Subject: Cleaning machine for our FOUPs

Hello,

We run a 300 mm wafer fab and need an automatic machine that washes and dries empty FOUPs, our wafer carriers. Cleaning them by hand leaves water behind, and the lots wait. We and our sister fabs would take about 20 machines a year.

Each pod must be opened, washed inside and out with water at 50 °C or more, dried, closed and given back. It must be dry everywhere, including the purge port and the door's latches. We need 30 pods an hour, day and night. A pod that still holds wafers must be refused.

The pods follow SEMI E47.1, E57 and E62, and weigh up to 5 kg empty. Our overhead hoist (SEMI E84) sets them down at three points 755 mm apart, 2050 mm above the floor. Its vehicles pass over the front 550 mm of the machine, with their lowest point at 2.9 m. Operators also load by hand, at 900 mm. ISO 13855 applies wherever their hands can reach moving parts.

The place is 3.6 m wide and 3.9 m deep, including everything that stands out, under a 3.6 m ceiling. A 1.2 m aisle runs round it for service. Everything comes up in a goods lift that takes 4 t and loads of 3.6 by 2.6 m, 3.6 m high.

We can supply 150 kW at 380 V three-phase, and 30 l/min of ultrapure water at 0.4 MPa and 20 °C. Compressed air, nitrogen, cooling water, exhaust and a drain are at hand. Cables lie under the raised floor, so a leak must stay inside the machine.

Building one machine should cost no more than 600,000 euros.

Regards,
Fab logistics

**Design reasoning**

**Thirty pods an hour, and what a chamber can give**

I allow 300 s for washing a pod and 200 s for drying it. A washer then gives 12 pods an hour and a dryer 18. Two washers would stop at 24, so there are three washers and two dryers, each group good for 36.

The alternative is a chamber that does both jobs in 500 s. Thirty pods an hour would need five of them. In one row, at the 810 mm pitch of my 800 mm wide tubs, they take 4040 mm, more than the 3.6 m place. Set round a robot they might fit, but each would need a rotor, a vacuum-tight wall and a pump. Separate machines need three rotors and two pumps, so the cost aim settles it.

**Ports in front, arm in the middle, water at the back**

The hoist fixes three ports and the operators a fourth. They share a front bay 600 mm deep and only 2555 mm high, which leaves the hoist its way. Behind a partition stands one six-axis arm, with a dryer on each side and the three washers in a row at the back. A second row of tubs, 780 mm deep each, would take the depth from 3485 to 4265 mm.

Each port has a shuttle with a 650 mm stroke. At the manual port this brings the back of the pod about 25 mm past the closed shutter; a stroke of 620 mm would leave the pod in the shutter's way.

Two openers take pods door down. Suction holds the door while two keys turn its latches, and the arm lifts the shell off mouth down, as the washer wants it. The key drives give 2 Nm; a latch may ask 1.7 Nm.

**Reaching the far hoist port**

The furthest pick is the right hoist port. With the hand pointing down, the wrist is 1233 mm out from the shoulder and 1246 mm above it, a span of 1753 mm. Links of 1000 and 850 mm reach 1850 mm.

A 5 kg pod at full stretch, 2.28 m from the shoulder, adds 112 Nm. The elbow's drive, 11 kg at 1 m, adds another 108 Nm. Whether the shoulder's drive bears both, with the rest of the arm, has still to be worked out. Weight in the arm counts as much as the pod, so its links are aluminium 6061, and the upper arm is pocketed to a 10 mm web. The pedestal and turret don't swing out, and are welded mild steel. Tongues on the finger pads enter the windows in the pod's handles by 8 mm, and carry a shell without air as long as the gripper's check valve keeps the jaws shut. How long it does is to be tested.

**Washing a shell without reaching into the tub**

A fixed nest would lie 525 mm below the tub's rim. The hand is level when it holds a shell mouth down, and reaches 430 mm from the shell's middle to the wrist, so it could not follow the shell into the tub. Instead, carrier and door rack hang under the washer's lid. Raised by 600 mm, the carrier's top stands 10 mm above the gasket. Going down, it leaves the shell on the rotor and sinks 50 mm further, clear of it.

The roots of the shell's handles sweep a radius of 261 mm. The lances' faces stand at 314 mm, which leaves 53 mm, and the tub's bore is 680 mm. Seven lances work from outside and a fixed mast through the hollow spindle from inside. At 300 rpm, a drop 0.2 m from the axis feels 31.4² × 0.2 = 197 m/s², about 20 g. The door lies still on its rack, where flat fans sweep both faces.

**One heater for three washers**

The water jets and slits add up to 20.5 mm² in a washer. At 0.3 MPa and a discharge factor of 0.7 they pass about 21 l/min. Three washers at once would take 63 l/min and, with a heater each, 180 kW. Both break the supply limits. So one washer sprays at a time, for up to 100 s of its 300, from a shared 60 kW heater. That warms 0.35 kg/s by 41 K, from 20 to 61 °C.

**Water that hides in ports and latches**

Hot air and infrared lamps dry the open faces in the washer. They don't reliably reach behind the latches, so shell and door go on into vacuum, where a probe also blows nitrogen through the purge port. The chamber holds 120 litres. A 100 m³/h pump draws it to 1 mbar in 120 / 27.8 × ln 1000 = 30 s, plus the time the water takes to boil off.

A rectangular box fits the pod, but its flat walls must bear the atmosphere. The cover is 20 mm of 304L. Over its 600 by 540 mm seal line the stress is 0.34 × 0.1 × 540² / 20² = 25 MPa, about double at the stopper's hole near the middle, against a yield strength of about 170 MPa. The 12 mm hood has two ribs round it. The 7 mm seal cord in a 5.4 mm groove is squeezed by 23%.

**Hands, wafers and leaks**

A light curtain guards the manual port. I reckon 55 ms to stop, for which ISO 13855 asks 110 mm; the shuttle's slot begins 126 mm behind the beams. The pod itself comes to within 27 mm of them, so its outward stroke runs at 0.2 MPa, which gives 63 N.

At every port 26 laser beams cross the pod. Each climbs at least 14 mm over the width of the wafers it crosses, more than their 10 mm pitch, so a wafer in any slot cuts one.

A welded pan under the wash module holds 54 litres, and a kerbed tray stands under each vacuum pump. Leak sensors shut the water.

**Making twenty a year**

Twenty machines mean sixty tubs a year, too few to carry a drawing tool. Tubs are laser cut, rolled and welded from 316L, then electropolished. The frame is sawn 304 box tube; its posts are 60 mm square with 4 mm walls. Panels are folded 1.5 mm sheet with relieved corners, for the press brake.

Lances are 16 mm bar with an 8 mm bore 685 mm deep, which calls for gun drilling. In the robot's pedestal and turret, the drives' seats are machined after welding and stress relief, or they would not stay square. The nests and pegs that carry pods in washers and dryers are milled or turned from PVDF. Drives, bearings, cylinders, heaters, pumps, valves, fan filters and nearly all controls are bought.

**Two loads for the lift, and the order of assembly**

The whole machine is estimated at 4.8 t, too much for the lift, so it parts 2200 mm behind the front.

1. Weld and coat the frames.
2. Fit the electric and pneumatic plates, side panels and shuttles to the front module.
3. Bring in openers, dryers and robot while its rear is open.
4. Build pipework, washers and buffer shelf into the wash module.
5. Roll the two together and join them with four M10 bolts.
6. Connect the lines, then fit front panels, doors, covers and fan filters.

**Check against the brief**

- **Output, 30 an hour:** to be tested. The chambers allow 36, but each pod needs eight carries by one arm, so 15 s each. The wash and dry times are assumptions.
- **Washed, and dry everywhere:** to be tested, above all the latches.
- **Water at 50 °C, 30 l/min:** the flow is met by calculation, with 21 l/min plus 0.3 l/min for steam. The water leaves the heater at about 60 °C; 50 °C at the pod is to be tested, above all after a pause.
- **Wafers refused:** to be tested through the cloudiest shells.
- **Pods and ports:** met in pitch, heights and pin and key sizes. A pod passes the handshake head with 20 mm to spare; the E84 handshake itself is to be tested with your hoist. The lock key catches only 4 mm on each side of a 16 mm slot; check that against your pods.
- **Hoist's way:** met, with 345 mm under the vehicles.
- **Place:** met; 3178 mm wide, 3485 mm deep with the keyboard flap open, 3200 mm high.
- **Aisle:** met. Three back doors of 956 mm swing within it; two would each be over 1.4 m wide.
- **Goods lift:** met in size; the larger module is 3178 mm wide, about 2480 mm deep with the flap open and 3200 mm high, against 3600 by 2600 by 3600 mm. The heavier module is estimated at 3 t and must be weighed.
- **Power, 150 kW:** met; the loads add up to about 122 kW, and the machine is rated at 130 kW.
- **Leaks:** missed at one spot, otherwise to be tested. A burst line that passes your full 30 l/min fills the pan in 1.8 minutes, so the shutoff must work. Cooling lines cross about 70 mm of base beams between pan and trays, where a leak would run to the floor. Before release, each must run there in a sleeve that ends over the pan and over the tray. How the sleeves are held, clear of the other lines, has to be worked out.
- **ISO 13855:** missed; the stopping time must also be measured. The pod's last 83 mm toward the operator lie inside the 110 mm, and rest on the 63 N limit alone. Before release, the light curtain must stand at least 83 mm further forward, in a frame closed all round, and another 2 mm for each millisecond measured beyond the 55. The frame's fixing to the port and the way of the curtain's leads have to be worked out. The doors have switches, but no guard locks in the model: where arm or rotors run on longer than a hand needs to reach them, locks must be added.
- **Cost, 600,000 euros:** not costed; bought parts and shop hours must be added up before release. Separate washers and dryers, the shared heater, the single arm and the absence of press tools serve it.

Two more matters stay open. If the arm stops, everything stops, so running day and night isn't shown: I have to work out the arm's downtime, and need to hear from you how long a stop the fab can bear. And the tall wash module rolls on a track of only 700 mm, so it must be moved slowly on level floor. Its safety against tipping is missed: before release, it still needs stabilisers that fit the lift and don't keep the two modules apart. The length of their arms, their section and their fixing to the frame have to be worked out from the module's measured weight and centre of mass. The model has neither these stabilisers, nor the sleeves on the cooling lines, nor the light curtain's move forward and closed frame.

design.py (build123d, millimetres) builds the pieces and their assembly, and ends with product, the parts list, where each made piece names the folder of its shop programs. Its other words: bodies: what moves as one, the first standing still; joins: how the copies of a body hold; joints: a tree, each at 0 in the pose drawn; stops: copies that meet at the end of a range; couples: gears, screws, belts and cables; springs: their two ends; cables: drawn only; order: each copy with the way it comes from, and how far; show: about six seconds of the product at work; yearly: how many are made in a year; spec: the ratings, loads, sizes and flows of such a product; drives: what moves each axis; tools: tool points with their payload. Part 1 of 8:

FILE: design.py
"""Automatic FOUP cleaning machine: four load ports, a six-axis robot, two door openers, three spin washers and two vacuum dryers."""

import functools
import math
from collections import defaultdict
from contextlib import contextmanager

from build123d import *


# ================================================================ sizes
# The origin lies on the floor under the front left corner: x to the right, y to the rear.

# ---- cabinet
WIDTH, DEPTH, HEIGHT = 3120, 3150, 3200
MIDDLE = WIDTH / 2
BAY, BAY_TOP = 600, 2555
SPLIT = 2200  # the two shipping modules part here
SKIRT, DECK = 100, 200
CEILING, ROOF = 2835, 2885
LOW_SEAM, HIGH_SEAM, SILL_SEAM = 1045, 2041, 846
PLINTH_SEAM = 580
SEAM = 2

# ---- frame
POST, SETBACK, RAIL, TUBE_WALL, TUBE_R, CAP = 60, 20, 60, 4, 4, 3
FRONT_MULLIONS = (1256, 2006, 2515)
SIDE_MULLION = 1400
BACK_POSTS = (1050, 2070)
ROOM_JOISTS = (630, 1360, 1760, 2490)
PUMP_JOISTS, HEATER_JOISTS, DECK_LAP, PAN_LIP, PAN_RAIL = (330, 2790), (295, 2825), 15, 25, 140
DECK_T, LINING_T, CEILING_T, BAY_TOP_T = 3, 1.5, 2, 2
FLOOR = DECK + DECK_T
DECK_SLOT, DECK_SLOT_PITCH = (200, 10), 30
ROOM_GRILLES = ((185, 1090, 24), (480, 1090, 24), (1560, 1040, 22), (1920, 1400, 40), (2640, 1090, 24), (2935, 1090, 24))  # x, y and slots
CABINET_GRILLE = (700, 2260, 14)  # x, z and slots
PARTITION = BAY + POST + LINING_T  # room side of the wall between bay and robot room
TIE_SPREAD = (2820, 1600)  # bolts that tie the modules at base and ceiling
FOOT_IN, FOOT_D, STEM = 40, 100, 20
FRONT_FEET, SIDE_FEET, REAR_FEET = (1060, 2060), (1105, 2115), (2285, 3065)
FRONT_CASTORS, SIDE_CASTOR = (235, 1262, 1858, 2885), 1270
INNER_CASTOR_Y = 2060
CASTOR_D, CASTOR_TRAIL, CASTOR_Z = 72, 35, 46

# ---- skin
SHEET, FOLD, DOOR_FOLD, PARAPET_FOLD = 1.5, 20, 16, 40
SKIN_BEND, LONG_BEND, LONG_FOLD = 3, 4, 2500  # inside radii; the longest folds take a wider die
FOLD_SCREW, FOLD_SCREW_END = 11.5, 150
PIVOT_IN, PIVOT_DEEP, HINGE_H = 8, 7, 40  # concealed hinges
DOOR_GASKET_W, DOOR_GASKET_T, GASKET_WIPE = 7.5, 5, SEAM + 1
CAM_DEEP, CAM_REACH, LATCH_PIVOT, SWITCH_TAIL = 60.2, 68, 45, 46
COVER_W, COVER_SCREW_X, COVER_SCREW_Z = 595.5, 46, 35
COVER_HOLE, COVER_SWITCH_Z = 14, 30  # the holes float 2 round the screws' shoulders, for the welded frame's scatter
COVER_X = (POST + SEAM + COVER_W / 2, POST + 2 * SEAM + 1.5 * COVER_W)
LOW_WINDOW, LOW_WINDOW_Z = (510, 198), 319
PORT_WINDOW, PORT_WINDOW_SHIFT, PANE, PANE_LAP = (426, 512), -21, 5, (15, 52)
HOIST_OPENING, HOIST_FRONT = 490, 115
RECESS_W, RECESS_TOP = 610, 1402
BEZEL, BEZEL_Z, BEZEL_T, BEZEL_SCREWS = (674, 586), 1145, 10, ((-321, -278), (321, -278))
BUTTON_BOX, BUTTON_Z, BUTTON_PITCH, BUTTON_FIRST, BUTTON_LAST = (424, 72, 30), 1522, 64.5, -178, 165
BUTTON_HOLE = 22.5
CURTAIN, CURTAIN_Y = (50, 510, 9), 32
BEAMS, BEAM_PITCH, BEAM_D, BEAM_Y = 51, 10, 4, 14
CURTAIN_LUG, CURTAIN_SCREWS, CURTAIN_LEAD = 100, 476, 200
CONSOLE_X, CONSOLE, CONSOLE_Z, CONSOLE_T = 2808, (564, 646), 1499, 10
MONITOR, MONITOR_Z = (472, 244), 1458
FLAP, FLAP_Z, FLAP_HINGE_X = (496, 230, 35), 923, 151
KEYBOARD_LEAD = (CONSOLE_X + 60, FLAP_Z + 20)
LEDGE, LEDGE_R = (24, FLAP[2]), 2
TOWER_X, TOWER_Z, TOWER_D, TOWER_H, TOWER_OUT, TIER, LENS_H = 180, 2244, 84, 268, 55, 80, 44
VENT_Y, VENT_Z, VENT_PITCH, VENT_D, FAN_HOLES = 220, 606, 175, 144, 124.5
SIDE_BUTTONS, BUTTON_HEIGHT = (992, 1123), 1438
SIDE_SOCKETS, FRONT_SOCKETS = ((840, 232), (840, 280)), ((2575, 846), (2575, 882))
CONSOLE_BUTTONS, CONSOLE_STOPS = ((2958, 1691), (3011, 1691), (2838, 1237)), ((2928, 1237), (3012, 1237))
PORT_LATCH, SERVICE_LATCH, HIGH_LATCH = (76, 460), (73, 1061), (85, 2430)  # from the door's free edge, and height
SERVICE_LOCKS, SERVICE_BUTTONS = ((59, 492), (59, 1634)), ((68, BUTTON_HEIGHT), (191, BUTTON_HEIGHT))
BACK_LOCKS = ((45, 1950), (45, 2700))
BACK_PARAPET_POSTS, SIDE_PARAPET_POST, STAY, STAY_WALL = (1300, 2600), 1505, 35, 2
ROOM_FFU, ROOM_FFU_X, ROOM_FFU_Y = (875, 575, 228), (660, 1560, 2460), (1230, 1820)
REAR_FFU, REAR_FFU_X, REAR_FFU_Y = (1175, 575, 298), (690, 1870), 2675
FFU_LAP, CEILING_EDGE = 25, 44
IONISER_Y, IONISER_L = 1400, 960

# ---- pod (SEMI E47.1), coupling (SEMI E57) and door (SEMI E62)
POD_W, POD_MOUTH_H, POD_FACE, POD_BACK, POD_AXIS, POD_TOP, POD_GRIP = 390, 320, 166, 180, 166.5, 339, 420
POD_DOOR, POD_KG = (365, 307, 24), 5
COUPLING_PINS = ((-115, 80), (115, 80), (0, -120))
COUPLING_SHANK, DOOR_PIN_SHANK = 8, 6
DOOR_KEYS, DOOR_PINS = ((-129, 0), (129, 0)), ((70, 105), (-70, -105))
PURGE_PORT = (95, -100)
RETAINING_SLOT = (16, 40)  # the pod's centre retaining feature, under a round chamber

# ---- load lanes
MANUAL_PORT = (1640, 225, 900)
HOIST_X, HOIST_Y, HOIST_PLANE = (1276, 2031, 2786), 360, 2050
PORT_PLATE = (420, 340, 12)
POD_GUIDES, POD_GUIDE_H = ((-190, -82), (190, -82)), 55
LINER_W, LINER_DROP, LINER_NOTCH = 500, 15, (-80, 220)
LINER_COVE, HANDSHAKE_AT = 16, (-60, 410)
SHUTTLE_STROKE, SHUTTLE_AXIS, SHUTTLE_SHAFT_X, SHUTTLE_CYLINDER_X = 650, -38, 95, 48
BED_W, BED_T, BED_START, BED_END, BED_DROP = 270, 3, -75, 725, 68
CARRIAGE, SHUTTLE_BUSHING, SLIDER, ACTUATOR_ROOM = (240, 120, 48), (32, 80), (36, 66), 46
BED_PORT, BED_PORT_Y, LOOP_SLOT, LOOP_END, LOOP_R = (80, 100), 150, (-39, -15), -12, 8  # ways for the tubes and the rolling loop
LANE_RAIL, SILL_RAIL, HEAD_RAIL = HOIST_PLANE - BED_DROP, MANUAL_PORT[2] - BED_DROP, HOIST_PLANE - LINER_DROP - SHEET
BED_BEARER_X, BED_BEAM_Y = 75, -35
GATE_W, GATE_H, SHUTTER_STROKE, SHUTTER_X = 450, 365, 390, -290
SEAT_SENSOR = (-32, 0)
LOCK_HEAD, LOCK_TOP, LOCK_WAY = 24, 21, (14, 28, 6)

# ---- openers and buffer
OPENER_Y, OPENER_Z, OPENER_TURN, OPENER_FLOOR, OPENER_LEAD = 960, (950, 1400), 53, 15, 3
SHELF_Z, SHELF, SHELF_T, SHELF_PITCH = 2400, (930, 400, 55), 5, 470
BUFFER_SPIGOT, BUFFER_WINDOW, BUFFER_RIM = (380, 310, 40), (300, 230, 30), 10
PEG_SEAT, SHELL_PEGS, DOOR_PEGS = 10, ((-203, 0), (203, 0), (0, -168), (0, 168)), ((-191, 100), (191, 100), (0, -162), (0, 162))

# ---- robot
ROBOT_Y, PEDESTAL_TOP, SHOULDER_Z = 1650, 1180, 1400
SHOULDER_OUT, UPPER_ARM, FOREARM, HAND = 150, 1000, 850, 165
ARM_SIDE, ARM_T, WRIST_SIDE = 150, 60, 83
ELBOW_NOSE, FOREARM_ROOT, WRIST_BACK, CABLE_BORE = 110, 116, 150, 22
PEDESTAL_D, PEDESTAL_WALL, PEDESTAL_GLAND, PEDESTAL_FOOT, PEDESTAL_PLATE = 273, 10, 40, 460, 25
GRIPPER_PLATE, GRIPPER, JAW_OPEN, JAW_STROKE, GRIP_REACH = 12, (348, 60, 60), 225, 45, 265
PARKED = {"waist": -90, "shoulder": -30, "elbow": 70, "forearm roll": 0, "wrist pitch": -40, "tool roll": 0}
# Servo gear units: flange, its thickness and bolt circle; output, its height and bolt circle; body and its length; motor square and length; screws, and the angle of the flange's first; the output's two dowels, and their angle
LARGE_UNIT = dict(flange=220, t=18, ring=196, out=160, h=22, circle=120, body=170, deep=60, motor=120, long=190, n=6, first=30, dowel=12, dowel_at=30)
MEDIUM_UNIT = dict(flange=170, t=15, ring=150, out=124, h=20, circle=96, body=128, deep=50, motor=96, long=100, n=6, first=0, dowel=8, dowel_at=50)
SMALL_UNIT = dict(flange=112, t=10, ring=99, out=80, h=15, circle=56, body=86, deep=86, motor=0, long=0, n=4, first=45, dowel=6, dowel_at=45)

# ---- washers
WASHER_X, WASHER_Y, WASHER_TURN = (750, 1560, 2370), 2600, 40
TUB_BASE, TUB_FLOOR, TUB_TOP, TUB_RIM, LID_Z, LID_T = 920, 930, 1580, 1590, 1594, 6
TUB_R, TUB_T, RIM_R, TUB_PLATE, LID_GASKET_T = 340, 3, 372, (800, 780), 5
POCKET_W, POCKET_BACK, HANGER_D, HANGER_RODS = 170, 372, 32, ((-42, 340), (42, 340))
LAMP_R, LAMP_ANGLES, LAMP_BOX_W, LAMP_BOX_BACK, LAMP_LEAD_R, LAMP_CAP = 398, (45, 135, 225, 315), 100, 422, 455, 24
LANCE_R, LANCE_FOOT, WATER_JET, AIR_JET, JET_PITCH = 322, 880, 0.4, 0.6, 21
WATER_LANCES, AIR_LANCES = {70: 7, 110: 0, 270: -7}, {30: -3, 150: 8, 210: -8, 330: 3}  # angle: the stagger that puts its jets between the others'
OUTLET, OUTLET_D, PIPE_WALL = (0, -215), 102, 2
PYROMETER_ANGLE, PYROMETER_Z, PYROMETER_BOSS, PYROMETER_THREAD, PYROMETER_L = 200, 1250, (44, 14), 18, 50
WEEP_R, WEEP_D, WEEP_ANGLE = 73, 4, 45
DRIVE_PLATE_Z, HOUSING_TOP, ROTOR_Z, ROTOR_T, MAST_FOOT, MAST_COLLAR, MAST_TOP = 775, 973, 1041, 12, 716, 1064, 1370
BELT_CENTRES, BELT_Z, BELT_W, BELT_PITCH, PULLEY_TEETH = 170, 738, 15, 5, (24, 96)
GUARD_X, GUARD_W, GUARD_T, GUARD_FLANGE, BELT_TAKE_UP = (-92, 245), 180, 4, 32, 6
ARM_ANGLE, ROTOR_NEST_R, ROTOR_SEAT, CAGE_D, CAGE_H = 50, 226, 1065, 16, 240
CARRIER_Z, CARRIER_T, CARRIER_R, RACK_Z, RACK_T = 1005, 15, 308, 1450, 10
CARRIER_BORE, CARRIER_SPOKE, CARRIER_EYE, RACK_WINDOW = 540, 50, 290, (340, 280)
LIFT_Y, LIFT_SHAFT_X, LIFT_STROKE, GUIDE_H, LIFT_GAP, LIFT_SHAFT, SHAFT_SOCKET = 442, 95, 600, 160, 5, 800, 20
CROSSHEAD, LID_GUIDE, LID_SHAFT, LID_BUSHING = (260, 70, 80), (300, 96, 200), (50, 830), (80, 192)
LID_ARM, LID_ARM_T, LID_ARM_SLOPE, LID_SLING = (166, 680, 70), 4, 3.5, (-260, -32)
BACK_RAILS = (TUB_BASE - RAIL / 2, TUB_RIM - GUIDE_H / 2, SHELF_Z - RAIL / 2)

# ---- vacuum dryers
DRYER_X, DRYER_Y, DRYER_Z = 690, 1760, 1585  # mouth, middle and inside floor
DRYER_W, DRYER_D, DRYER_H, DRYER_WALL, DRYER_FLANGE = 560, 430, 500, 12, 20
RIBS, RIB_H, DRYER_FOOT_X = (110, 340), 40, 230
DRYER_SEAT = DRYER_Z - 2 * DRYER_WALL - RIB_H
DRYER_POD, DOOR_SHELF_Z = 215, 402
DRYER_COVER, SHORT_STROKE, CLOSER_X = (640, 580, 20), 25, 180
YOKE_Y, YOKE_Z, YOKE_T, YOKE_SHAFT_X, YOKE_CYLINDER_X = -90, 170, 30, 310, 375
BELLOWS_D, BELLOWS_L, STIRRUP_H, STOPPER_Z = (34, 20), 40, 98, 230
PUMP_PORT, GAUGE_PORT, VENT_PORT, STUB = (0, 168), (-225, 392), (120, 282), 90
PUMP = (300, 520, 340)

# ---- utilities and electrics
TRUNK_X, TRUNK_W, TRUNK_H, TRUNK_SEAM, TRUNK_T, TRUNK_FALL = (420, 2450), 230, 320, 170, 2, 0.6
EXHAUST_X, EXHAUST_D, DRAIN_X, DRAIN_D, BLOW_OFF_X, BLOW_OFF_D = 1300, 250, 2632, 63.5, 480, 12
WEIR, DOWNPIPE_DIP, DRAIN_BEND = (320, 130, 190), 190, 115
ELECTRIC_PLATE, ELECTRIC_X, ELECTRIC_Z = (1120, 1200), 660, 1375
AIR_PLATE, AIR_X, AIR_Z, AIR_RAIL, PLATE_T = (440, 800), 2270, 1575, 1560, 3
PLATE_SCREWS = (1070, 400)  # spread on the electric and the pneumatic plate
FIELD_X, FIELD_WAYS, WAY_PITCH, CABLE_Z, AIR_LINE_Z, OVER_TRUNK = 995, 18, 25, 245, 300, 570
TRANSIT, FLOOR_DUCT, ROOF_FEED, RISER_HOLE = (460, 80), (470, 1280, 80), (150, 720, 2440), 50
ISOLATOR, ISOLATOR_AT, ISOLATOR_BOSS, BREAKER_X = (200, 300, 150), (480, 1100), 110, 700
SUPPLY, FEEDER = ((3010, ISOLATOR_AT[0] + v) for v in (-55, 55))  # the cables into and out of the isolator
PEDESTAL_ENTRY, PUMP_VENT_Z, EARTH_Z = 400, 450, (560, 420)
CONTROLLER_H, TRANSFORMER_H, TRANSFORMER_GLANDS, TRANSFORMER_LEADS = 420, 510, 280, (18, 21)
BUS_Y, AIR_LANES_X, LIFT_TUBE_X, LIFT_TUBE_D, TUBE_STAND_Y, TUBE_STAND_L = 150, 2135, 170, 8, 1140, 780
HEADERS, HEADER_STANDS = ((25, 2930, 550), (12, 2955, 620), (19, 2980, 550)), (1000, 2000)  # air, steam and water: diameter, y and z

# ---- materials and finishes
STEEL, PLATE_STEEL, SS304, SS304L, SS316L = "steel DC01", "mild steel S235", "stainless steel 304", "stainless steel 304L", "stainless steel 316L"
ALU, ALU_SHEET = "aluminium 6061-T6", "aluminium 5052-H32"
WHITE, GREY, DARK, BRIGHT, ANODISED = "#ececec paint", "#b4b7ba paint", "#3a3a3c plastic", "stainless steel", "aluminium"
TEAL, NATURAL = "#2cc4bc clear plastic", "#f0ece0 plastic"
# Lines: finish, and radius of their bends in diameters
CABLE, SIGNAL, AIR_TUBE, PFA_HOSE, PFA_PIPE, STEEL_PIPE = ("black rubber", 3), ("#8c9094 rubber", 3), ("#3070c0 plastic", 10), (NATURAL, 10), (NATURAL, 3), (BRIGHT, 3)
EARTH, LAMP_LEAD, LAID_TUBE = ("#8cb030 rubber", 3), ("#a8482c silicone", 3), (AIR_TUBE[0], 3)

UP, DOWN, LEFT, RIGHT, FORE, AFT = (0, 0, 1), (0, 0, -1), (-1, 0, 0), (1, 0, 0), (0, -1, 0), (0, 1, 0)
CUT = Mode.SUBTRACT
CENTRE = ((0, 0),)
SENSOR_PITCH, PRESS = 1, 0.02  # fine thread of sensors and shock absorbers; interference of pressed bushings and pins
HOUSING_FIT, JOURNAL_FIT = 0.01, 0.02  # of a bearing in a K7 bore and on an m5 shaft
PITCH = {3: 0.5, 4: 0.7, 5: 0.8, 6: 1, 8: 1.25, 10: 1.5, 12: 1.75, 16: 2, 20: 2.5}
CLEARANCE = {3: 3.4, 4: 4.5, 5: 5.5, 6: 6.6, 8: 9, 10: 11, 12: 13.5}
CAP_HEAD = {3: 5.5, 4: 7, 5: 8.5, 6: 10, 8: 13, 10: 16, 12: 18}
BUTTON_HEAD = {3: 5.7, 4: 7.6, 5: 9.5, 6: 10.5, 8: 14}


# ================================================================ patterns and places
def grid(dx, dy, x=0, y=0):
    """The corners of a rectangle about (x, y); two points if one side is 0."""
    return sorted({(x + i * dx / 2, y + j * dy / 2) for i in (-1, 1) for j in (-1, 1)})


def row(n, pitch, middle=0):
    return [middle + (k - (n - 1) / 2) * pitch for k in range(n)]


def polar(r, angle):
    return (r * math.cos(math.radians(angle)), r * math.sin(math.radians(angle)))


def circle(d, n, start=0):
    return [polar(d / 2, start + 360 * k / n) for k in range(n)]


def swung(points, angle):
    """The points turned about the origin."""
    c, s = polar(1, angle)
    return [(x * c - y * s, x * s + y * c) for x, y in points]


def facing(way, x=0, y=0, z=0, along=None):
    """A place whose z points the given way; on an upright face its y points up."""
    along = along or (RIGHT if way[2] else (-way[1], way[0], 0))
    return Plane((x, y, z), x_dir=along, z_dir=way).location


def spots(points, z=0):
    return [Pos(x, y, z) for x, y in points]


def on_front(x, z, out=0):
    return facing(FORE, x, -out, z)


def on_step(x, z, out=0):
    return facing(FORE, x, BAY - out, z)


def on_back(x, z, out=0):
    return facing(AFT, x, DEPTH + out, z)


def on_left(y, z, out=0):
    return facing(LEFT, -out, y, z)


def on_right(y, z, out=0):
    return facing(RIGHT, WIDTH + out, y, z)


# ================================================================ features, used inside BuildPart
def sketch_plane(axis, level):
    """Sketch coordinates are (y, z) across x, (x, z) across y and (x, y) across z."""
    return {"x": Plane.YZ.offset(level), "y": Plane.XZ.offset(-level), "z": Plane.XY.offset(level)}[axis]


def pull(sketch, start, end, axis="z", mode=Mode.ADD):
    """Extrudes a sketch along an axis, from one level to another."""
    extrude(sketch_plane(axis, start) * sketch, amount=end - start, dir={"x": RIGHT, "y": AFT, "z": UP}[axis], mode=mode)


def slab(w, h, start, end, at=CENTRE, r=0, axis="z", turn=0, mode=Mode.ADD):
    """Rectangular pads or pockets with corner radius r."""
    with BuildSketch() as outline:
        with Locations(*at):
            RectangleRounded(w, h, r, rotation=turn) if r else Rectangle(w, h, rotation=turn)
    pull(outline.sketch, start, end, axis, mode)


def disc(d, start, end, at=CENTRE, bore=0, axis="z", mode=Mode.ADD):
    """Round pads, or tubes if they have a bore."""
    with BuildSketch() as outline:
        with Locations(*at):
            Circle(d / 2)
            if bore:
                Circle(bore / 2, mode=CUT)
    pull(outline.sketch, start, end, axis, mode)


def drill(d, start, end, at=CENTRE, axis="z"):
    disc(d, start, end, at, axis=axis, mode=CUT)


def lead_in(d, mouths, size=1):
    """Chamfers the mouths of bores; z of a mouth points out of the metal."""
    with Locations(*mouths):
        Cone(d / 2 - size, d / 2 + size, 2 * size, align=(Align.CENTER, Align.CENTER, Align.MAX), mode=CUT)


def hexagon(flats, start, end, at=CENTRE, axis="z", mode=Mode.ADD):
    with BuildSketch() as outline:
        with Locations(*at):
            RegularPolygon(flats / 2, 6, major_radius=False)
    pull(outline.sketch, start, end, axis, mode)


def profile(points):
    """A closed outline through corners (u, v) or (u, v, radius)."""
    corners = [p[:2] for p in points]
    clockwise = sum(a[0] * b[1] - a[1] * b[0] for a, b in zip(corners, corners[1:] + corners[:1])) < 0
    with BuildSketch() as outline:
        Polygon(*(corners[::-1] if clockwise else corners), align=None)
        for u, v, radius in (p for p in points if len(p) == 3):
            fillet(outline.vertices().sort_by_distance((u, v, 0))[0], radius)
    return outline.sketch


def prism(points, start, end, axis="z", mode=Mode.ADD):
    pull(profile(points), start, end, axis, mode)


def turned(points, mode=Mode.ADD):
    """Revolves an outline of (radius, z) about z."""
    revolve(Plane.XZ * profile(points), Axis.Z, mode=mode)


def lobes(d0, d1, centres):
    """The outline round two circles, the second one further along u."""
    lean = math.degrees(math.acos((d0 - d1) / 2 / centres))
    (u0, v0), (u1, v1) = polar(d0 / 2, lean), polar(d1 / 2, lean)
    with BuildSketch() as outline:
        with BuildLine():
            ThreePointArc((u0, v0), (-d0 / 2, 0), (u0, -v0))
            Line((u0, -v0), (centres + u1, -v1))
            ThreePointArc((centres + u1, -v1), (centres + d1 / 2, 0), (centres + u1, v1))
            Line((centres + u1, v1), (u0, v0))
        make_face()
    return outline.sketch


def bend_radius(t):
    return t if t < 4 else 1.25 * t


def folded(path, t, start, end, axis="z", r=None):
    """Bent sheet. The path is one face; the metal lies to its left."""
    ways = [(Vector(b) - Vector(a)).normalized() for a, b in zip(path, path[1:])]
    near, far, r = [], [], r or bend_radius(t)
    for (u, v), before, after in zip(path, [ways[0], *ways], [*ways, ways[-1]]):
        mitre = (before + after) * (t / (1 + before.dot(after)))
        radii = ((), ()) if before is after else ((r + t,), (r,)) if before.cross(after).Z > 0 else ((r,), (r + t,))
        near.append((u, v, *radii[0]))
        far.append((u - mitre.Y, v + mitre.X, *radii[1]))
    prism(near + far[::-1], start, end, axis)


def tray(w, h, depth, t=SHEET, r=None):
    """A sheet with its face on z = 0 and four edges folded down; the corners are relieved."""
    for across, along, axis in ((w, h, "y"), (h, w, "x")):
        end = along / 2 - t - (r or bend_radius(t))
        folded([(across / 2, -depth), (across / 2, 0), (-across / 2, 0), (-across / 2, -depth)], t, -end, end, axis, r)


def screw_holes(piece):
    """The clearance holes, counterbores and tapped holes that the screw list gives this piece."""
    alike = defaultdict(list)
    for hole in HOLES[piece].values():
        alike[hole["d"], hole["depth"]].append(hole["mouth"])
    for (d, depth), mouths in alike.items():
        with Locations(*mouths):
            Cylinder(d / 2, depth, align=(Align.CENTER, Align.CENTER, Align.MAX), mode=CUT)


# ================================================================ parts list
PIECES = {}  # piece: its entry in product
PLACES = defaultdict(list)  # piece: the place of each copy
HOLES = defaultdict(dict)  # piece: its screw holes in its own coordinates; z of a mouth points out of the metal
COPIES = {}  # copy: its piece, station, place and body
TUBES = {}  # frame member: length, width and height
BODIES = defaultdict(list, frame=[])
JOINS, JOINTS, STOPS, DRIVES, COUPLES, SPRINGS, CABLES = [], [], [], [], [], [], []
FRAME = "frame"  # stands for whichever frame member lies there


def made(name, material, finish, **more):
    PIECES[name] = {"folder": name.lower().replace(" ", "_"), "material": material, "finish": finish, **more}
    return functools.cache


def bought(name, what, finish=None, grams=None, **more):
    PIECES[name] = {"bought": what, **{key: value for key, value in dict(finish=finish, grams=grams, **more).items() if value}}
    return functools.cache


def male(d, start, end, pitch=None):
    return [{"male": True, "d": d, "pitch": pitch or PITCH[d], "from": [0, 0, start], "to": [0, 0, end]}]


def female(d, start, end, at=CENTRE, pitch=None):
    return [{"male": False, "d": d, "pitch": pitch or PITCH[d], "from": [x, y, start], "to": [x, y, end]} for x, y in at]


def xyz(vector):
    return [round(v, 5) + 0 for v in vector]


def point_of(place, point=(0, 0, 0)):
    return xyz((place * Pos(*point)).position)


def way_of(place, way):
    return xyz((place * Pos(*way)).position - place.position)


def copies_of(*pieces):
    return [f"{piece}-{k + 1}" for piece in pieces for k in range(len(PLACES[piece]))]


def nearest(piece, point, station=None):
    """The copy of a piece that lies nearest to a point, at the same station if it has one."""
    def distance(copy):
        low, high = COPIES[copy]["span"]
        return math.hypot(*(max(a - p, p - b, 0) for a, b, p in zip(low, high, point)))

    found = copies_of(*TUBES) if piece == FRAME else copies_of(piece)
    return min([copy for copy in found if COPIES[copy]["station"] == station] or found, key=distance)


def note_hole(copy, mouth, kind, d, depth, listed=False, fine=None):
    piece, mouth = COPIES[copy]["piece"], COPIES[copy]["place"].inverse() * mouth
    key = (kind, d, *(round(v, 1) + 0 for v in mouth.position))
    if kind == "tap" and (listed or "bought" in PIECES[piece]) and key not in HOLES[piece]:
        thread = {"male": False, "d": d, "pitch": fine or PITCH[d], "from": point_of(mouth), "to": point_of(mouth, (0, 0, -depth))}
        PIECES[piece]["threads"] = [*PIECES[piece].get("threads", []), thread]
    if depth > HOLES[piece].get(key, {"depth": 0})["depth"]:
        HOLES[piece][key] = {"kind": kind, "d": d, "depth": depth, "mouth": mouth, "fine": fine}


class Module:
    """A unit that is built alike at each of its stations. Places and ways are given in the station's coordinates, in the order of assembly."""

    def __init__(self, steps, stations=None):
        self.stations = stations or {"": Location()}
        self.steps = dict.fromkeys(self.stations, steps)

    def at(self, stations):
        some = Module(None, stations)
        some.steps = self.steps
        return some

    def only(self, *names):
        return self.at({name: self.stations[name] for name in names})

    def copy(self, piece, station, place, body):
        PLACES[piece].append(place)
        name = f"{piece}-{len(PLACES[piece])}"
        length, w, h = TUBES.get(piece, (0, 0, 0))
        ends = list(zip(point_of(place, (0, -w / 2, -h / 2)), point_of(place, (length, w / 2, h / 2))))
        COPIES[name] = {"piece": piece, "station": station, "place": place, "body": body, "span": ([*map(min, ends)], [*map(max, ends)])}
        BODIES[body].append(name)
        return name

    def named(self, station, name):
        return name if name == "frame" else f"{station} {name}".strip()

    def here(self, piece, station):
        return [copy for copy in copies_of(piece) if COPIES[copy]["station"] == station]

    def step(self, station, names, place, way, travel, then=()):
        """One step of the order: the piece comes from `way`, and before that along the moves in `then`, counted from its place outward."""
        if isinstance(way, str):
            how = {"in_place": way}
        elif then:
            how = {"path": [way_of(place, Vector(way) * travel), *(way_of(self.stations[station], move) for move in then)]}
        else:
            how = {"from": way_of(place, way), "travel": travel}
        self.steps[station].append({"put": names, **(how if self.steps[station] else {})})

    def put(self, piece, places=Location(), way=UP, travel=60, body="frame", then=(), **joins):
        """Copies of one piece; joins name what each is welded, pressed or glued to."""
        for station, origin in self.stations.items():
            names = [self.copy(piece, station, origin * place, self.named(station, body)) for place in (places if isinstance(places, list) else [places])]
            self.step(station, names, origin, way, travel, then)
            self.fasten(names, joins)

    def unit(self, parts, places=Location(), way=UP, travel=60, then=(), **joins):
        """A bought unit: {piece: body} of its parts, which share one origin and go in together. Joins hold its first part."""
        for station, origin in self.stations.items():
            for place in places if isinstance(places, list) else [places]:
                names = [self.copy(piece, station, origin * place, self.named(station, body)) for piece, body in parts.items()]
                self.step(station, names, origin, way, travel, then)
                self.fasten(names[:1], joins)

    def fasten(self, names, joins):
        for name in names:
            for kind, others in joins.items():
                for other in [others] if isinstance(others, str) else others:
                    JOINS.append([name, nearest(other, COPIES[name]["span"][0], COPIES[name]["station"]), kind])

    def join(self, piece, **joins):
        for station in self.stations:
            self.fasten(self.here(piece, station), joins)

    def screw(self, screw, through, into, points, face, grip, sunk=0, between=None, nut=None, then=(), last=False):
        """Screws at points of a face of each copy of `through`, or only of its `last`. The thread begins `grip` under the head; `sunk` is the depth of a counterbore."""
        d, length = (int(size) for size in screw.rpartition("M")[2].split("x"))
        face = face if isinstance(face, Location) else Pos(0, 0, face)
        for station in self.stations:
            for holder in self.here(through, station)[-last:]:
                seat, body = COPIES[holder]["place"] * face, COPIES[holder]["body"]
                heads = [seat * Pos(u, v, -sunk) for u, v in points]
                for head in heads:
                    mouth, inside = head * Pos(0, 0, -grip), point_of(head, (0, 0, -grip - 1))
                    for copy in [holder, *([nearest(between, inside, station)] if between else [])]:
                        note_hole(copy, head, "clear", CLEARANCE[d], grip)
                    if sunk:
                        note_hole(holder, head * Pos(0, 0, sunk), "counterbore", CAP_HEAD[d] + (1 if d < 8 else 2), sunk)
                    if nut:
                        note_hole(nearest(into, inside, station), head, "clear", CLEARANCE[d], grip)
                        note_hole(nearest(into, inside, station), mouth * facing(DOWN, z=-sunk), "counterbore", 2.5 * d, sunk)
                    else:
                        note_hole(nearest(into, inside, station), mouth, "tap", d, round(length - grip + 2 * PITCH[d], 1))
                self.step(station, [self.copy(screw, station, head, body) for head in heads], seat, UP, length + sunk + 3, then)
                if nut:
                    self.step(station, [self.copy(nut, station, head * facing(DOWN, z=-grip), body) for head in heads], seat, DOWN, length + sunk + 3, [-Vector(move) for move in then])

    @contextmanager
    def aside(self, name, way=UP, travel=60, then=()):
        """What is put inside this block is built on the bench and goes in as one."""
        outer = dict(self.steps)
        self.steps.update({station: [] for station in self.stations})
        yield
        for station, origin in self.stations.items():
            group, inner, self.steps[station] = self.named(station, name), self.steps[station], outer[station]
            first = not self.steps[station]
            self.steps[station].append({"group": group, "steps": inner})
            self.step(station, ["@" + group], origin, way, travel, () if first else then)

    def joint(self, name, kind, on, moves, at, axis, limits=None, by=None, stops=(), holds_by=None, after=None, **drive):
        """A joint, with the two parts of its drive (`by`) and the pairs of pieces that meet at the ends of its range (`stops`)."""
        for station, origin in self.stations.items():
            joint, point = self.named(station, name), point_of(origin, at)
            JOINTS.append({"name": joint, "type": kind, "on": self.named(station, on), "moves": self.named(station, moves), "at": point, "axis": way_of(origin, axis)})
            if limits:
                JOINTS[-1]["range"] = list(limits)
            if after:
                JOINTS[-1]["after"] = {self.named(station, other): value for other, value in after.items()}
            if holds_by:
                JOINTS[-1]["holds_by"] = holds_by if isinstance(holds_by, str) else [nearest(piece, point, station) for piece in holds_by]
            if by:
                DRIVES.append({"joint": joint, "by": [nearest(piece, point, station) for piece in by], **drive})
            for end, pair in zip(limits or (), stops):
                there = point_of(origin, Vector(at) + Vector(axis) * end) if kind == "slide" else point
                STOPS.append({"joint": joint, "at": end, "between": [nearest(piece, there, station) for piece in pair]})

    def line(self, d, kind, *corners):
        """A cable, pipe or hose along corners (x, y, z), or (x, y, z, body) on what moves; its kind gives its finish and its bends' radius in diameters."""
        finish, bend = kind
        for station, origin in self.stations.items():
            points = [Vector(point_of(origin, corner[:3])) for corner in corners]
            bodies = [self.named(station, corner[3] if len(corner) > 3 else "frame") for corner in corners]
            legs = [(b - a).normalized() for a, b in zip(points, points[1:])]
            through = [[bodies[0], xyz(points[0]), xyz(legs[0])]]
            for point, body, before, after in zip(points[1:], bodies[1:], legs, legs[1:]):
                tangent = bend * d * math.tan(math.radians(before.get_angle(after) / 2))
                through += [[body, xyz(point - before * tangent), xyz(before)], [body, xyz(point + after * tangent), xyz(after)]]
            CABLES.append({"d": d, "finish": finish, "through": [*through, [bodies[-1], xyz(points[-1]), xyz(legs[-1])]]})


# ================================================================ standard parts
@functools.cache
def make_cap_screw(d, length):
    with BuildPart() as screw:
        disc(CAP_HEAD[d], 0, d)
        disc(d, -length, 0)
        hexagon(0.8 * d, 0.45 * d, d, mode=CUT)
    return screw.part


@functools.cache
def make_button_screw(d, length):
    rim = BUTTON_HEAD[d] / 2
    with BuildPart() as screw:
        turned([(0, -length), (d / 2, -length), (d / 2, 0), (rim, 0), (rim, 0.1 * d), (0.9 * rim, 0.22 * d), (0.42 * d, 0.55 * d), (0, 0.55 * d)])
        hexagon(0.6 * d, 0.2 * d, d, mode=CUT)
    return screw.part


@bought("Nut M10", "ISO4032 M10", BRIGHT)
def make_nut_m10():
    with BuildPart() as nut:
        hexagon(16, 0, 8.4)
        drill(10, 0, 8.4)
    return nut.part


# ================================================================ frame
def tube_wall(name):
    return 2 * TUBE_WALL if name == "Lift rail" else TUBE_WALL


@functools.cache
def make_frame_tube(name):
    """A sawn and drilled length of box tube along x; the frame's layout gives its sizes."""
    length, w, h = TUBES[name]
    wall = tube_wall(name)
    with BuildPart() as tube:
        slab(w, h, 0, length, r=TUBE_R, axis="x")
        slab(w - 2 * wall, h - 2 * wall, 0, length, axis="x", mode=CUT)
        screw_holes(name)
    return tube.part


@made("Post cap", SS304, WHITE)
def make_post_cap():
    with BuildPart() as cap:
        slab(POST, POST, 0, CAP, r=TUBE_R)
    return cap.part


FOOT_BUSH = [(13, 27), (14, 26), (14, 0), (18, 0), (18, -3)]


@made("Foot bush", SS304, BRIGHT, threads=female(STEM, -3, 27))
def make_foot_bush():
    with BuildPart() as bush:
        turned([(STEM / 2, 27), *FOOT_BUSH, (STEM / 2, -3)])
    return bush.part


@made("Foot plug", SS304, BRIGHT, threads=female(STEM, -3, 22))
def make_foot_plug():
    side = POST - 2 * TUBE_WALL - 0.2
    with BuildPart() as plug:
        slab(side, side, -3, 22, r=3)
        drill(STEM, -3, 22)
    return plug.part


@bought("Levelling foot", "stainless levelling foot M20, base 100, with lock nut, 20 kN", "chrome", 1100, threads=male(STEM, SKIRT - 3, SKIRT + 50))
def make_levelling_foot():
    with BuildPart() as foot:
        turned([(0, 0), (FOOT_D / 2, 0), (FOOT_D / 2, 12, 6), (16, 30), (16, 36), (STEM / 2, 36), (STEM / 2, SKIRT + 50), (0, SKIRT + 50)])
        hexagon(30, SKIRT - 21, SKIRT - 3)
    return foot.part


@bought("Castor", "swivel castor 72 with M20 stem, 500 kg", "#3c3c3e paint", 950, threads=male(STEM, SKIRT - 3, SKIRT + 22))
def make_castor():
    axle = [(-CASTOR_TRAIL, CASTOR_Z)]
    with BuildPart() as castor:
        disc(CASTOR_D, -23, 23, axle, axis="x")
        fillet(castor.edges().filter_by(GeomType.CIRCLE), 6)
        for side in (-28, 24):
            prism([(30, 88), (30, 66, 10), (-CASTOR_TRAIL, CASTOR_Z - 16, 10), (-CASTOR_TRAIL - 16, CASTOR_Z, 10), (-28, 88)], side, side + 4, "x")
        slab(56, 56, 84, 88)
        disc(12, -30, 30, axle, axis="x")
        disc(54, 88, SKIRT - 3)
        disc(STEM, SKIRT - 3, SKIRT + 22)
    return castor.part


CASTOR_PLATE, CASTOR_PAD_T, CASTOR_BOLTS, TWIN_WHEEL, REAR_TRACK = (140, 110, 8), 12, (105, 80), 65, 700


@made("Castor pad", SS304, WHITE)
def make_castor_pad():
    """Welded along both side walls of a joist, which take the castor's moment."""
    with BuildPart() as pad:
        slab(*CASTOR_PLATE[:2], -CASTOR_PAD_T, 0, r=8)
        screw_holes("Castor pad")
    return pad.part


@bought("Heavy castor", "low twin-wheel swivel castor 65, plate 140 x 110, 1200 kg", "#3c3c3e paint", 3200)
def make_heavy_castor():
    """Two alone carry the wash module on an uneven floor. The origin is on its plate."""
    plate = -CASTOR_PLATE[2]
    axle = (-CASTOR_TRAIL, plate - 10 - TWIN_WHEEL / 2)
    with BuildPart() as castor:
        for side in (-1, 1):
            disc(TWIN_WHEEL, side * 8, side * 42, [axle], axis="x")
        fillet(castor.edges().filter_by(GeomType.CIRCLE), 3)
        prism([(30, plate - 8), (axle[0] + 8, axle[1] - 16, 8), (axle[0] - 16, axle[1] - 16, 8), (-34, plate - 8)], -7, 7, "x")
        disc(20, -44, 44, [axle], axis="x")
        disc(96, plate - 8, plate)
        slab(*CASTOR_PLATE[:2], plate, 0, r=8)
        screw_holes("Heavy castor")
    return castor.part


INSIDE_W = WIDTH - 2 * POST
ROOM_Y = (BAY + POST + SPLIT) / 2


def deck_grille(x, y, slots):
    slab(*DECK_SLOT, 0, DECK_T, [(x, v) for v in row(slots, DECK_SLOT_PITCH, y)], r=DECK_T, mode=CUT)


DECK_W, WELD_ROOM = INSIDE_W + 2 * DECK_LAP, 5
WALL_MULLIONS = row(2, -2 * SHUTTER_X, MANUAL_PORT[0])


def deck_notches(xs, ys, middle):
    """Round the uprights that stand on the base rails."""
    slab(POST + 2 * WELD_ROOM, POST + 2 * WELD_ROOM, 0, DECK_T, [(x - MIDDLE, y - middle) for x in xs for y in ys], r=WELD_ROOM, mode=CUT)


@made("Bay deck", SS304, BRIGHT)
def make_bay_deck():
    """Laps the base rails all round. The cabinet's fans draw their air in under the transformer."""
    middle, posts = (POST + BAY) / 2, row(2, WIDTH - POST, MIDDLE)
    with BuildPart() as deck:
        slab(DECK_W, BAY - POST + 2 * DECK_LAP, 0, DECK_T)
        deck_notches((*posts, *FRONT_MULLIONS), [POST / 2], middle)
        deck_notches((*posts, *WALL_MULLIONS), [BAY + POST / 2], middle)
        deck_grille(TRANSFORMER_AT[0] - MIDDLE, 0, 16)
        screw_holes("Bay deck")
    return deck.part


@made("Room deck", SS304, BRIGHT)
def make_room_deck():
    """Laps the base rails all round. The filtered air that the tubs don't exhaust leaves through its grilles."""
    with BuildPart() as deck:
        slab(DECK_W, SPLIT - BAY - POST + DECK_LAP, 0, DECK_T, [(0, -DECK_LAP / 2)])
        deck_notches(row(2, WIDTH - POST, MIDDLE), (BAY + POST + 10, SIDE_MULLION, SPLIT - POST - 10, SPLIT - POST / 2), ROOM_Y)
        deck_notches(WALL_MULLIONS, [BAY + POST / 2], ROOM_Y)
        slab(PEDESTAL_FOOT + 1, PEDESTAL_FOOT + 1, 0, DECK_T, [(0, ROBOT_Y - ROOM_Y)], r=20, mode=CUT)
        for x, y, slots in ROOM_GRILLES:
            deck_grille(x - MIDDLE, y - ROOM_Y, slots)
        screw_holes("Room deck")
    return deck.part


@made("Drip pan", SS304, BRIGHT)
def make_drip_pan():
    """A channel whose ends are seal welded, floor and lips, to the raised side rails: it holds 54 litres."""
    half = (DEPTH - SPLIT) / 2 - POST
    with BuildPart() as pan:
        folded([(-half, PAN_LIP), (-half, 0), (half, 0), (half, PAN_LIP)], DECK_T, -INSIDE_W / 2, INSIDE_W / 2, "x")
        screw_holes("Drip pan")
    return pan.part


PAN_DRAIN, PAN_DRAIN_BORE, PAN_DRAIN_NECK = (1750, 3040), 15, 21


@bought("Pan drain cock", "stainless ball cock DN15 with collared weld neck and hose tail", BRIGHT, 300, material=SS304)
def make_pan_drain_cock():
    with BuildPart() as cock:
        disc(PAN_DRAIN_NECK, -85, DECK_T)
        disc(50, -4, 0)
        turned([(0, -85), (18, -85), (18, -130), (10, -130), (10, -155), (0, -155)])
        disc(12, 0, 30, [(0, -112)], axis="y")
        slab(60, 14, 30, 34, [(20, -112)], r=4, axis="y")
        drill(PAN_DRAIN_BORE, -100, DECK_T)
        drill(PAN_DRAIN_BORE, -155, -124)
    return cock.part


@made("Robot pad", SS304, BRIGHT)
def make_robot_pad():
    with BuildPart() as pad:
        slab(PEDESTAL_FOOT, PEDESTAL_FOOT, 0, PEDESTAL_PLATE, r=20)
        drill(200, 0, PEDESTAL_PLATE)
        screw_holes("Robot pad")
    return pad.part


PARTITION_SEAM = LANE_RAIL - 0.75 * RAIL


def gates(places):
    """Openings for a pod on its shuttle, at (x, load plane)."""
    slab(GATE_W, GATE_H + LINER_DROP, -LINING_T, 0, [(x, z + (GATE_H - LINER_DROP) / 2) for x, z in places], r=5, mode=CUT)
    slab(BED_W + 4, BED_DROP + 2, -LINING_T, 0, [(x, z - BED_DROP / 2) for x, z in places], mode=CUT)


@made("Lower partition", SS304, BRIGHT)
def make_lower_partition():
    high = PARTITION_SEAM - FLOOR
    with BuildPart() as sheet:
        slab(INSIDE_W, high, -LINING_T, 0, [(0, high / 2)])
        gates([(MANUAL_PORT[0] - MIDDLE, MANUAL_PORT[2] - FLOOR)])
        openings("Lower partition", LINING_T)
        screw_holes("Lower partition")
    return sheet.part


@made("Upper partition", SS304, BRIGHT)
def make_upper_partition():
    high = BAY_TOP - PARTITION_SEAM
    with BuildPart() as sheet:
        slab(INSIDE_W, high, -LINING_T, 0, [(0, high / 2)])
        gates([(x - MIDDLE, HOIST_PLANE - PARTITION_SEAM) for x in HOIST_X])
        x, z, slots = CABINET_GRILLE  # the room's air falls from here past the electric plate to the cabinet's fans
        slab(*DECK_SLOT, -LINING_T, 0, [(u, v) for u in row(2, DECK_SLOT[0] + 30, x - MIDDLE) for v in row(slots, DECK_SLOT_PITCH, z - PARTITION_SEAM)], r=DECK_T, mode=CUT)
        screw_holes("Upper partition")
    return sheet.part


def ceiling_sheet(front, back, posts, unit, centres):
    """A ceiling between two y, cut round the posts and open under each fan filter unit."""
    slab(WIDTH - 2 * CEILING_EDGE, back - front, 0, CEILING_T, [(0, (front + back) / 2 - SPLIT)])
    slab(POST + 1, POST + 1, 0, CEILING_T, [(x, y - SPLIT) for x in row(2, WIDTH - POST) for y in posts], mode=CUT)
    slab(unit[0] - 2 * FFU_LAP, unit[1] - 2 * FFU_LAP, 0, CEILING_T, [(x - MIDDLE, y - SPLIT) for x, y in centres], r=10, mode=CUT)


ROOM_FFUS, REAR_FFUS = [(x, y) for x in ROOM_FFU_X for y in ROOM_FFU_Y], [(x, REAR_FFU_Y) for x in REAR_FFU_X]


@made("Room ceiling", SS304, WHITE)
def make_room_ceiling():
    with BuildPart() as sheet:
        ceiling_sheet(BAY + CEILING_EDGE, SPLIT, (BAY + POST / 2, SPLIT - POST / 2), ROOM_FFU, ROOM_FFUS)
        screw_holes("Room ceiling")
    return sheet.part


@made("Rear ceiling", SS304, WHITE)
def make_rear_ceiling():
    with BuildPart() as sheet:
        ceiling_sheet(SPLIT, DEPTH - CEILING_EDGE, (SPLIT + POST / 2, DEPTH - POST / 2), REAR_FFU, REAR_FFUS)
    return sheet.part


# ================================================================ skin
PANELS = {}  # panel or door: width, height and depth of its folds
OPENINGS = defaultdict(list)  # panel or door: width, height and centre of each cut-out
HINGES = {}  # door: the heights of its hinges


def openings(name, deep=SHEET):
    for w, h, centre in OPENINGS[name]:
        slab(w, h, -deep, 0, [centre], r=2, mode=CUT)


@functools.cache
def make_panel(name):
    """A folded tray; the skin's layout gives its sizes and cut-outs."""
    with BuildPart() as panel:
        tray(*PANELS[name], r=LONG_BEND if max(PANELS[name]) > LONG_FOLD else SKIN_BEND)
        openings(name)
        screw_holes(name)
    return panel.part


@functools.cache
def make_vent_panel():
    fans = [((POST + BAY) / 2 - VENT_Y, z - (SKIRT + LOW_SEAM - SEAM / 2) / 2) for z in row(3, VENT_PITCH, VENT_Z)]
    with BuildSketch() as grille:
        with Locations(*fans):
            for ring in range(5):
                Circle(VENT_D / 2 - 12 * ring)
                Circle(VENT_D / 2 - 12 * ring - 6, mode=CUT)
            for spoke in (45, 135):
                Rectangle(VENT_D + 2, 6, rotation=spoke, mode=CUT)
    with BuildPart() as panel:
        add(make_panel("Vent panel"))
        pull(grille.sketch, -SHEET, 0, mode=CUT)
    return panel.part


@functools.cache
def make_door(name):
    """A folded door, hinged at +x, where its fold is notched for the hinges."""
    w, h, depth = PANELS[name]
    with BuildPart() as door:
        tray(w, h, depth, r=SKIN_BEND)
        slab(2 * (SHEET + SKIN_BEND), HINGE_H + 2, -depth, 0, [(w / 2, v) for v in HINGES[name]], mode=CUT)
        openings(name)
        screw_holes(name)
    return door.part


@functools.cache
def make_door_gasket(door):
    """Foam on the edges of the three free folds, drawn free: the latch squeezes it by a fifth. Where the frame has no rebate, it stands out and wipes the jamb."""
    w, h, depth = PANELS[door]
    wipe = GASKET_WIPE if door in ("Back door", "High door") else 0
    with BuildPart() as gasket:
        slab(w - 30 + wipe, h + 2 * wipe, -depth - DOOR_GASKET_T, -depth, [(-15 - wipe / 2, 0)])
        slab(w, h - 2 * DOOR_GASKET_W, -depth - DOOR_GASKET_T, -depth, [(DOOR_GASKET_W, 0)], mode=CUT)
    return gasket.part


STIFFENER, STIFFENER_IN = (40, 15, 1.5), (95, 40)  # box tube, and its middle from the door's sides and ends


@made("Door stile", PLATE_STEEL, WHITE)
@made("Door rung", PLATE_STEEL, WHITE)
def make_door_stiffener(name):
    """Stiles and rungs make a closed frame inside each back door; it is stitch welded to the sheet."""
    (w, h, _), (wide, deep, wall) = PANELS["Back door"], STIFFENER
    half = h / 2 - STIFFENER_IN[1] + wide / 2 if name == "Door stile" else w / 2 - STIFFENER_IN[0] - wide / 2
    with BuildPart() as tube:
        slab(wide, deep, -half, half, [(0, -deep / 2)], r=wall, axis="y")
        slab(wide - 2 * wall, deep - 2 * wall, -half, half, [(0, -deep / 2)], axis="y", mode=CUT)
        drill(4, -deep, wall - deep)  # vents it in the coating oven
    return tube.part


HINGE = "concealed weld-on hinge 40 with 90 degree stop and earth tabs"
EARTH_TABS = ((-12, 15, -10), (-30, 0, 3.4))  # tips of the 6.3 blades on frame leaf and door leaf
DOOR_HEEL = PIVOT_IN - SHEET - SKIN_BEND  # the edge of the door's notch, which lands on the stop


@bought("Hinge frame leaf", HINGE, BRIGHT, 25, material=SS304)
def make_hinge_frame_leaf():
    reach = SETBACK - PIVOT_DEEP
    with BuildPart() as leaf:
        slab(6, reach, -HINGE_H / 2, HINGE_H / 2, [(0, -reach / 2)], axis="y")
        disc(8, -HINGE_H / 2, HINGE_H / 2, axis="y")
        slab(10, 10, -HINGE_H / 4, HINGE_H / 4, axis="y", mode=CUT)
        disc(4, -HINGE_H / 4, HINGE_H / 4, axis="y")
        prism([(3, -reach), (7.5, -reach), (7.5, -DOOR_HEEL), (3, -DOOR_HEEL)], -HINGE_H / 2, HINGE_H / 2, "y")
        slab(6.3, 0.8, EARTH_TABS[0][0], -3, [EARTH_TABS[0][1:]], axis="x")
    return leaf.part

@bought("Hinge door leaf", HINGE, BRIGHT, 15, material=SS304)
def make_hinge_door_leaf():
    half = HINGE_H / 4 - 0.05
    with BuildPart() as leaf:
        prism([(-22, 3), (DOOR_HEEL, 3), (DOOR_HEEL, PIVOT_DEEP - SHEET), (-22, PIVOT_DEEP - SHEET)], -half, half, "y")
        disc(8, -half, half, axis="y")
        drill(4.1, -half, half, axis="y")
        slab(6.3, 0.8, EARTH_TABS[1][0], -22, [EARTH_TABS[1][1:]], axis="x")
    return leaf.part


def latch_case(w, h):
    """An escutcheon with a cup that clips into the door; the origin is the spindle's."""
    middle = [(0, -LATCH_PIVOT)]
    slab(w, h, 0, 3, middle, r=4)
    slab(26, 122, -16, 0, middle, r=3)
    drill(12.1, -16, 3)


def cam_spindle():
    """A spindle that ends in the square for its cam."""
    disc(12, -CAM_DEEP, 4)
    slab(8, 8, -CAM_DEEP - 3, -CAM_DEEP)
    drill(5, -CAM_DEEP - 3, -CAM_DEEP + 10)


CAM_THREAD = female(5, -CAM_DEEP - 3, -CAM_DEEP + 10)
LATCH, KEY_LATCH, CAM_LOCK = "flush swing latch 36 x 136 with clamp plate and detent", "keyed swing latch 62 x 148 with clamp plate and detent", "quarter-turn lock M22 with detent"


@bought("Latch case", LATCH, DARK, 120)
def make_latch_case():
    with BuildPart() as case:
        latch_case(36, 136)
    return case.part


@bought("Key latch case", KEY_LATCH, "#505254 plastic", 200)
def make_key_latch_case():
    with BuildPart() as case:
        latch_case(62, 148)
        disc(20, 3, 6, [(0, -2 * LATCH_PIVOT - 5)])
        slab(2, 10, 3, 6, [(0, -2 * LATCH_PIVOT - 5)], mode=CUT)
    return case.part


@bought("Latch handle", LATCH, DARK, 110, threads=CAM_THREAD)
@bought("Key latch handle", KEY_LATCH, "#6a6c6e plastic", 110, threads=CAM_THREAD)
def make_latch_handle():
    with BuildPart() as handle:
        slab(24, 92, 3.1, 8, [(0, -34)], r=6)
        cam_spindle()
    return handle.part


PANEL_THREAD = male(22, 0, -20, 1)


@bought("Cam lock case", CAM_LOCK, "chrome", 40, threads=PANEL_THREAD)
def make_cam_lock_case():
    with BuildPart() as case:
        turned([(6.05, -20), (11, -20), (11, 0), (15, 0), (13, 3), (6.05, 3)])
    return case.part


@bought("Cam lock spindle", CAM_LOCK, DARK, 60, threads=CAM_THREAD)
def make_cam_lock_spindle():
    with BuildPart() as spindle:
        disc(18, 3.1, 7)
        cam_spindle()
        slab(2, 18, 5, 7, mode=CUT)
    return spindle.part


CAM_W, CAM_LAND, CAM_RAMP = 22, 1, 25


@made("Latch cam", SS304, BRIGHT)
def make_latch_cam():
    """A ramp on each edge rides onto the frame, and draws the door into its gasket."""
    half = CAM_W / 2
    with BuildPart() as cam:
        slab(CAM_REACH + half, CAM_W, 0, 3, [((half - CAM_REACH) / 2, 0)], r=8)
        run, rise = polar(half, CAM_RAMP)
        for side in (-1, 1):
            prism([(side * half, CAM_LAND), (side * half, CAM_LAND + rise), (side * (half - run), CAM_LAND + rise)], -CAM_REACH, half, "x", CUT)
        slab(8.2, 8.2, 0, 3, mode=CUT)
    return cam.part


@bought("Door switch", "inductive safety switch M12, 24 V, two channels", "#d8b020 plastic", 30, threads=male(12, 0, -25, SENSOR_PITCH))
def make_door_switch():
    """Its moulded sleeve leads the cable through the far wall of the frame tube."""
    with BuildPart() as switch:
        disc(12, -25, SETBACK - SHEET - 2)
        hexagon(14, 0, 4)
        disc(9, -SWITCH_TAIL, -25)
    return switch.part


@made("Panel boss", SS304, WHITE, threads=female(6, 0, SETBACK - SHEET))
def make_panel_boss():
    with BuildPart() as boss:
        disc(22, 0, SETBACK - SHEET, bore=6)
    return boss.part


@bought("Cover screw", "low-head shoulder screw M8, shoulder 10 x 20", BRIGHT, 20, threads=male(8, -SETBACK, -SETBACK - 10))
def make_cover_screw():
    with BuildPart() as screw:
        turned([(0, -SETBACK - 10), (4, -SETBACK - 10), (4, -SETBACK), (5, -SETBACK), (5, 0), (9, 0), (9, 4, 2), (0, 4)])
        hexagon(5, 0.5, 4, mode=CUT)
    return screw.part


@made("Parapet post", SS304, WHITE)
def make_parapet_post():
    half = (HEIGHT - ROOF) / 2 - SHEET
    with BuildPart() as post:
        slab(STAY, STAY, -half, half, [(0, -STAY / 2)], r=STAY_WALL, axis="y")
        slab(STAY - 2 * STAY_WALL, STAY - 2 * STAY_WALL, -half, half, [(0, -STAY / 2)], axis="y", mode=CUT)
    return post.part


@made("Bay top", SS304, WHITE)
def make_bay_top():
    with BuildPart() as top:
        slab(WIDTH, BAY, 0, BAY_TOP_T, [(0, BAY / 2)], r=TUBE_R)
        slab(HOIST_OPENING, BAY, 0, BAY_TOP_T, [(x - MIDDLE, HOIST_FRONT + BAY / 2) for x in HOIST_X], r=6, mode=CUT)
    return top.part


@made("Port window", "PC ESD", TEAL)
def make_port_window():
    with BuildPart() as pane:
        slab(*PORT_WINDOW, 0, PANE, r=4)
    return pane.part


@made("Low window", "PC ESD", TEAL)
def make_low_window():
    with BuildPart() as pane:
        slab(LOW_WINDOW[0] + 30, LOW_WINDOW[1] + 30, 0, PANE, r=4)
    return pane.part
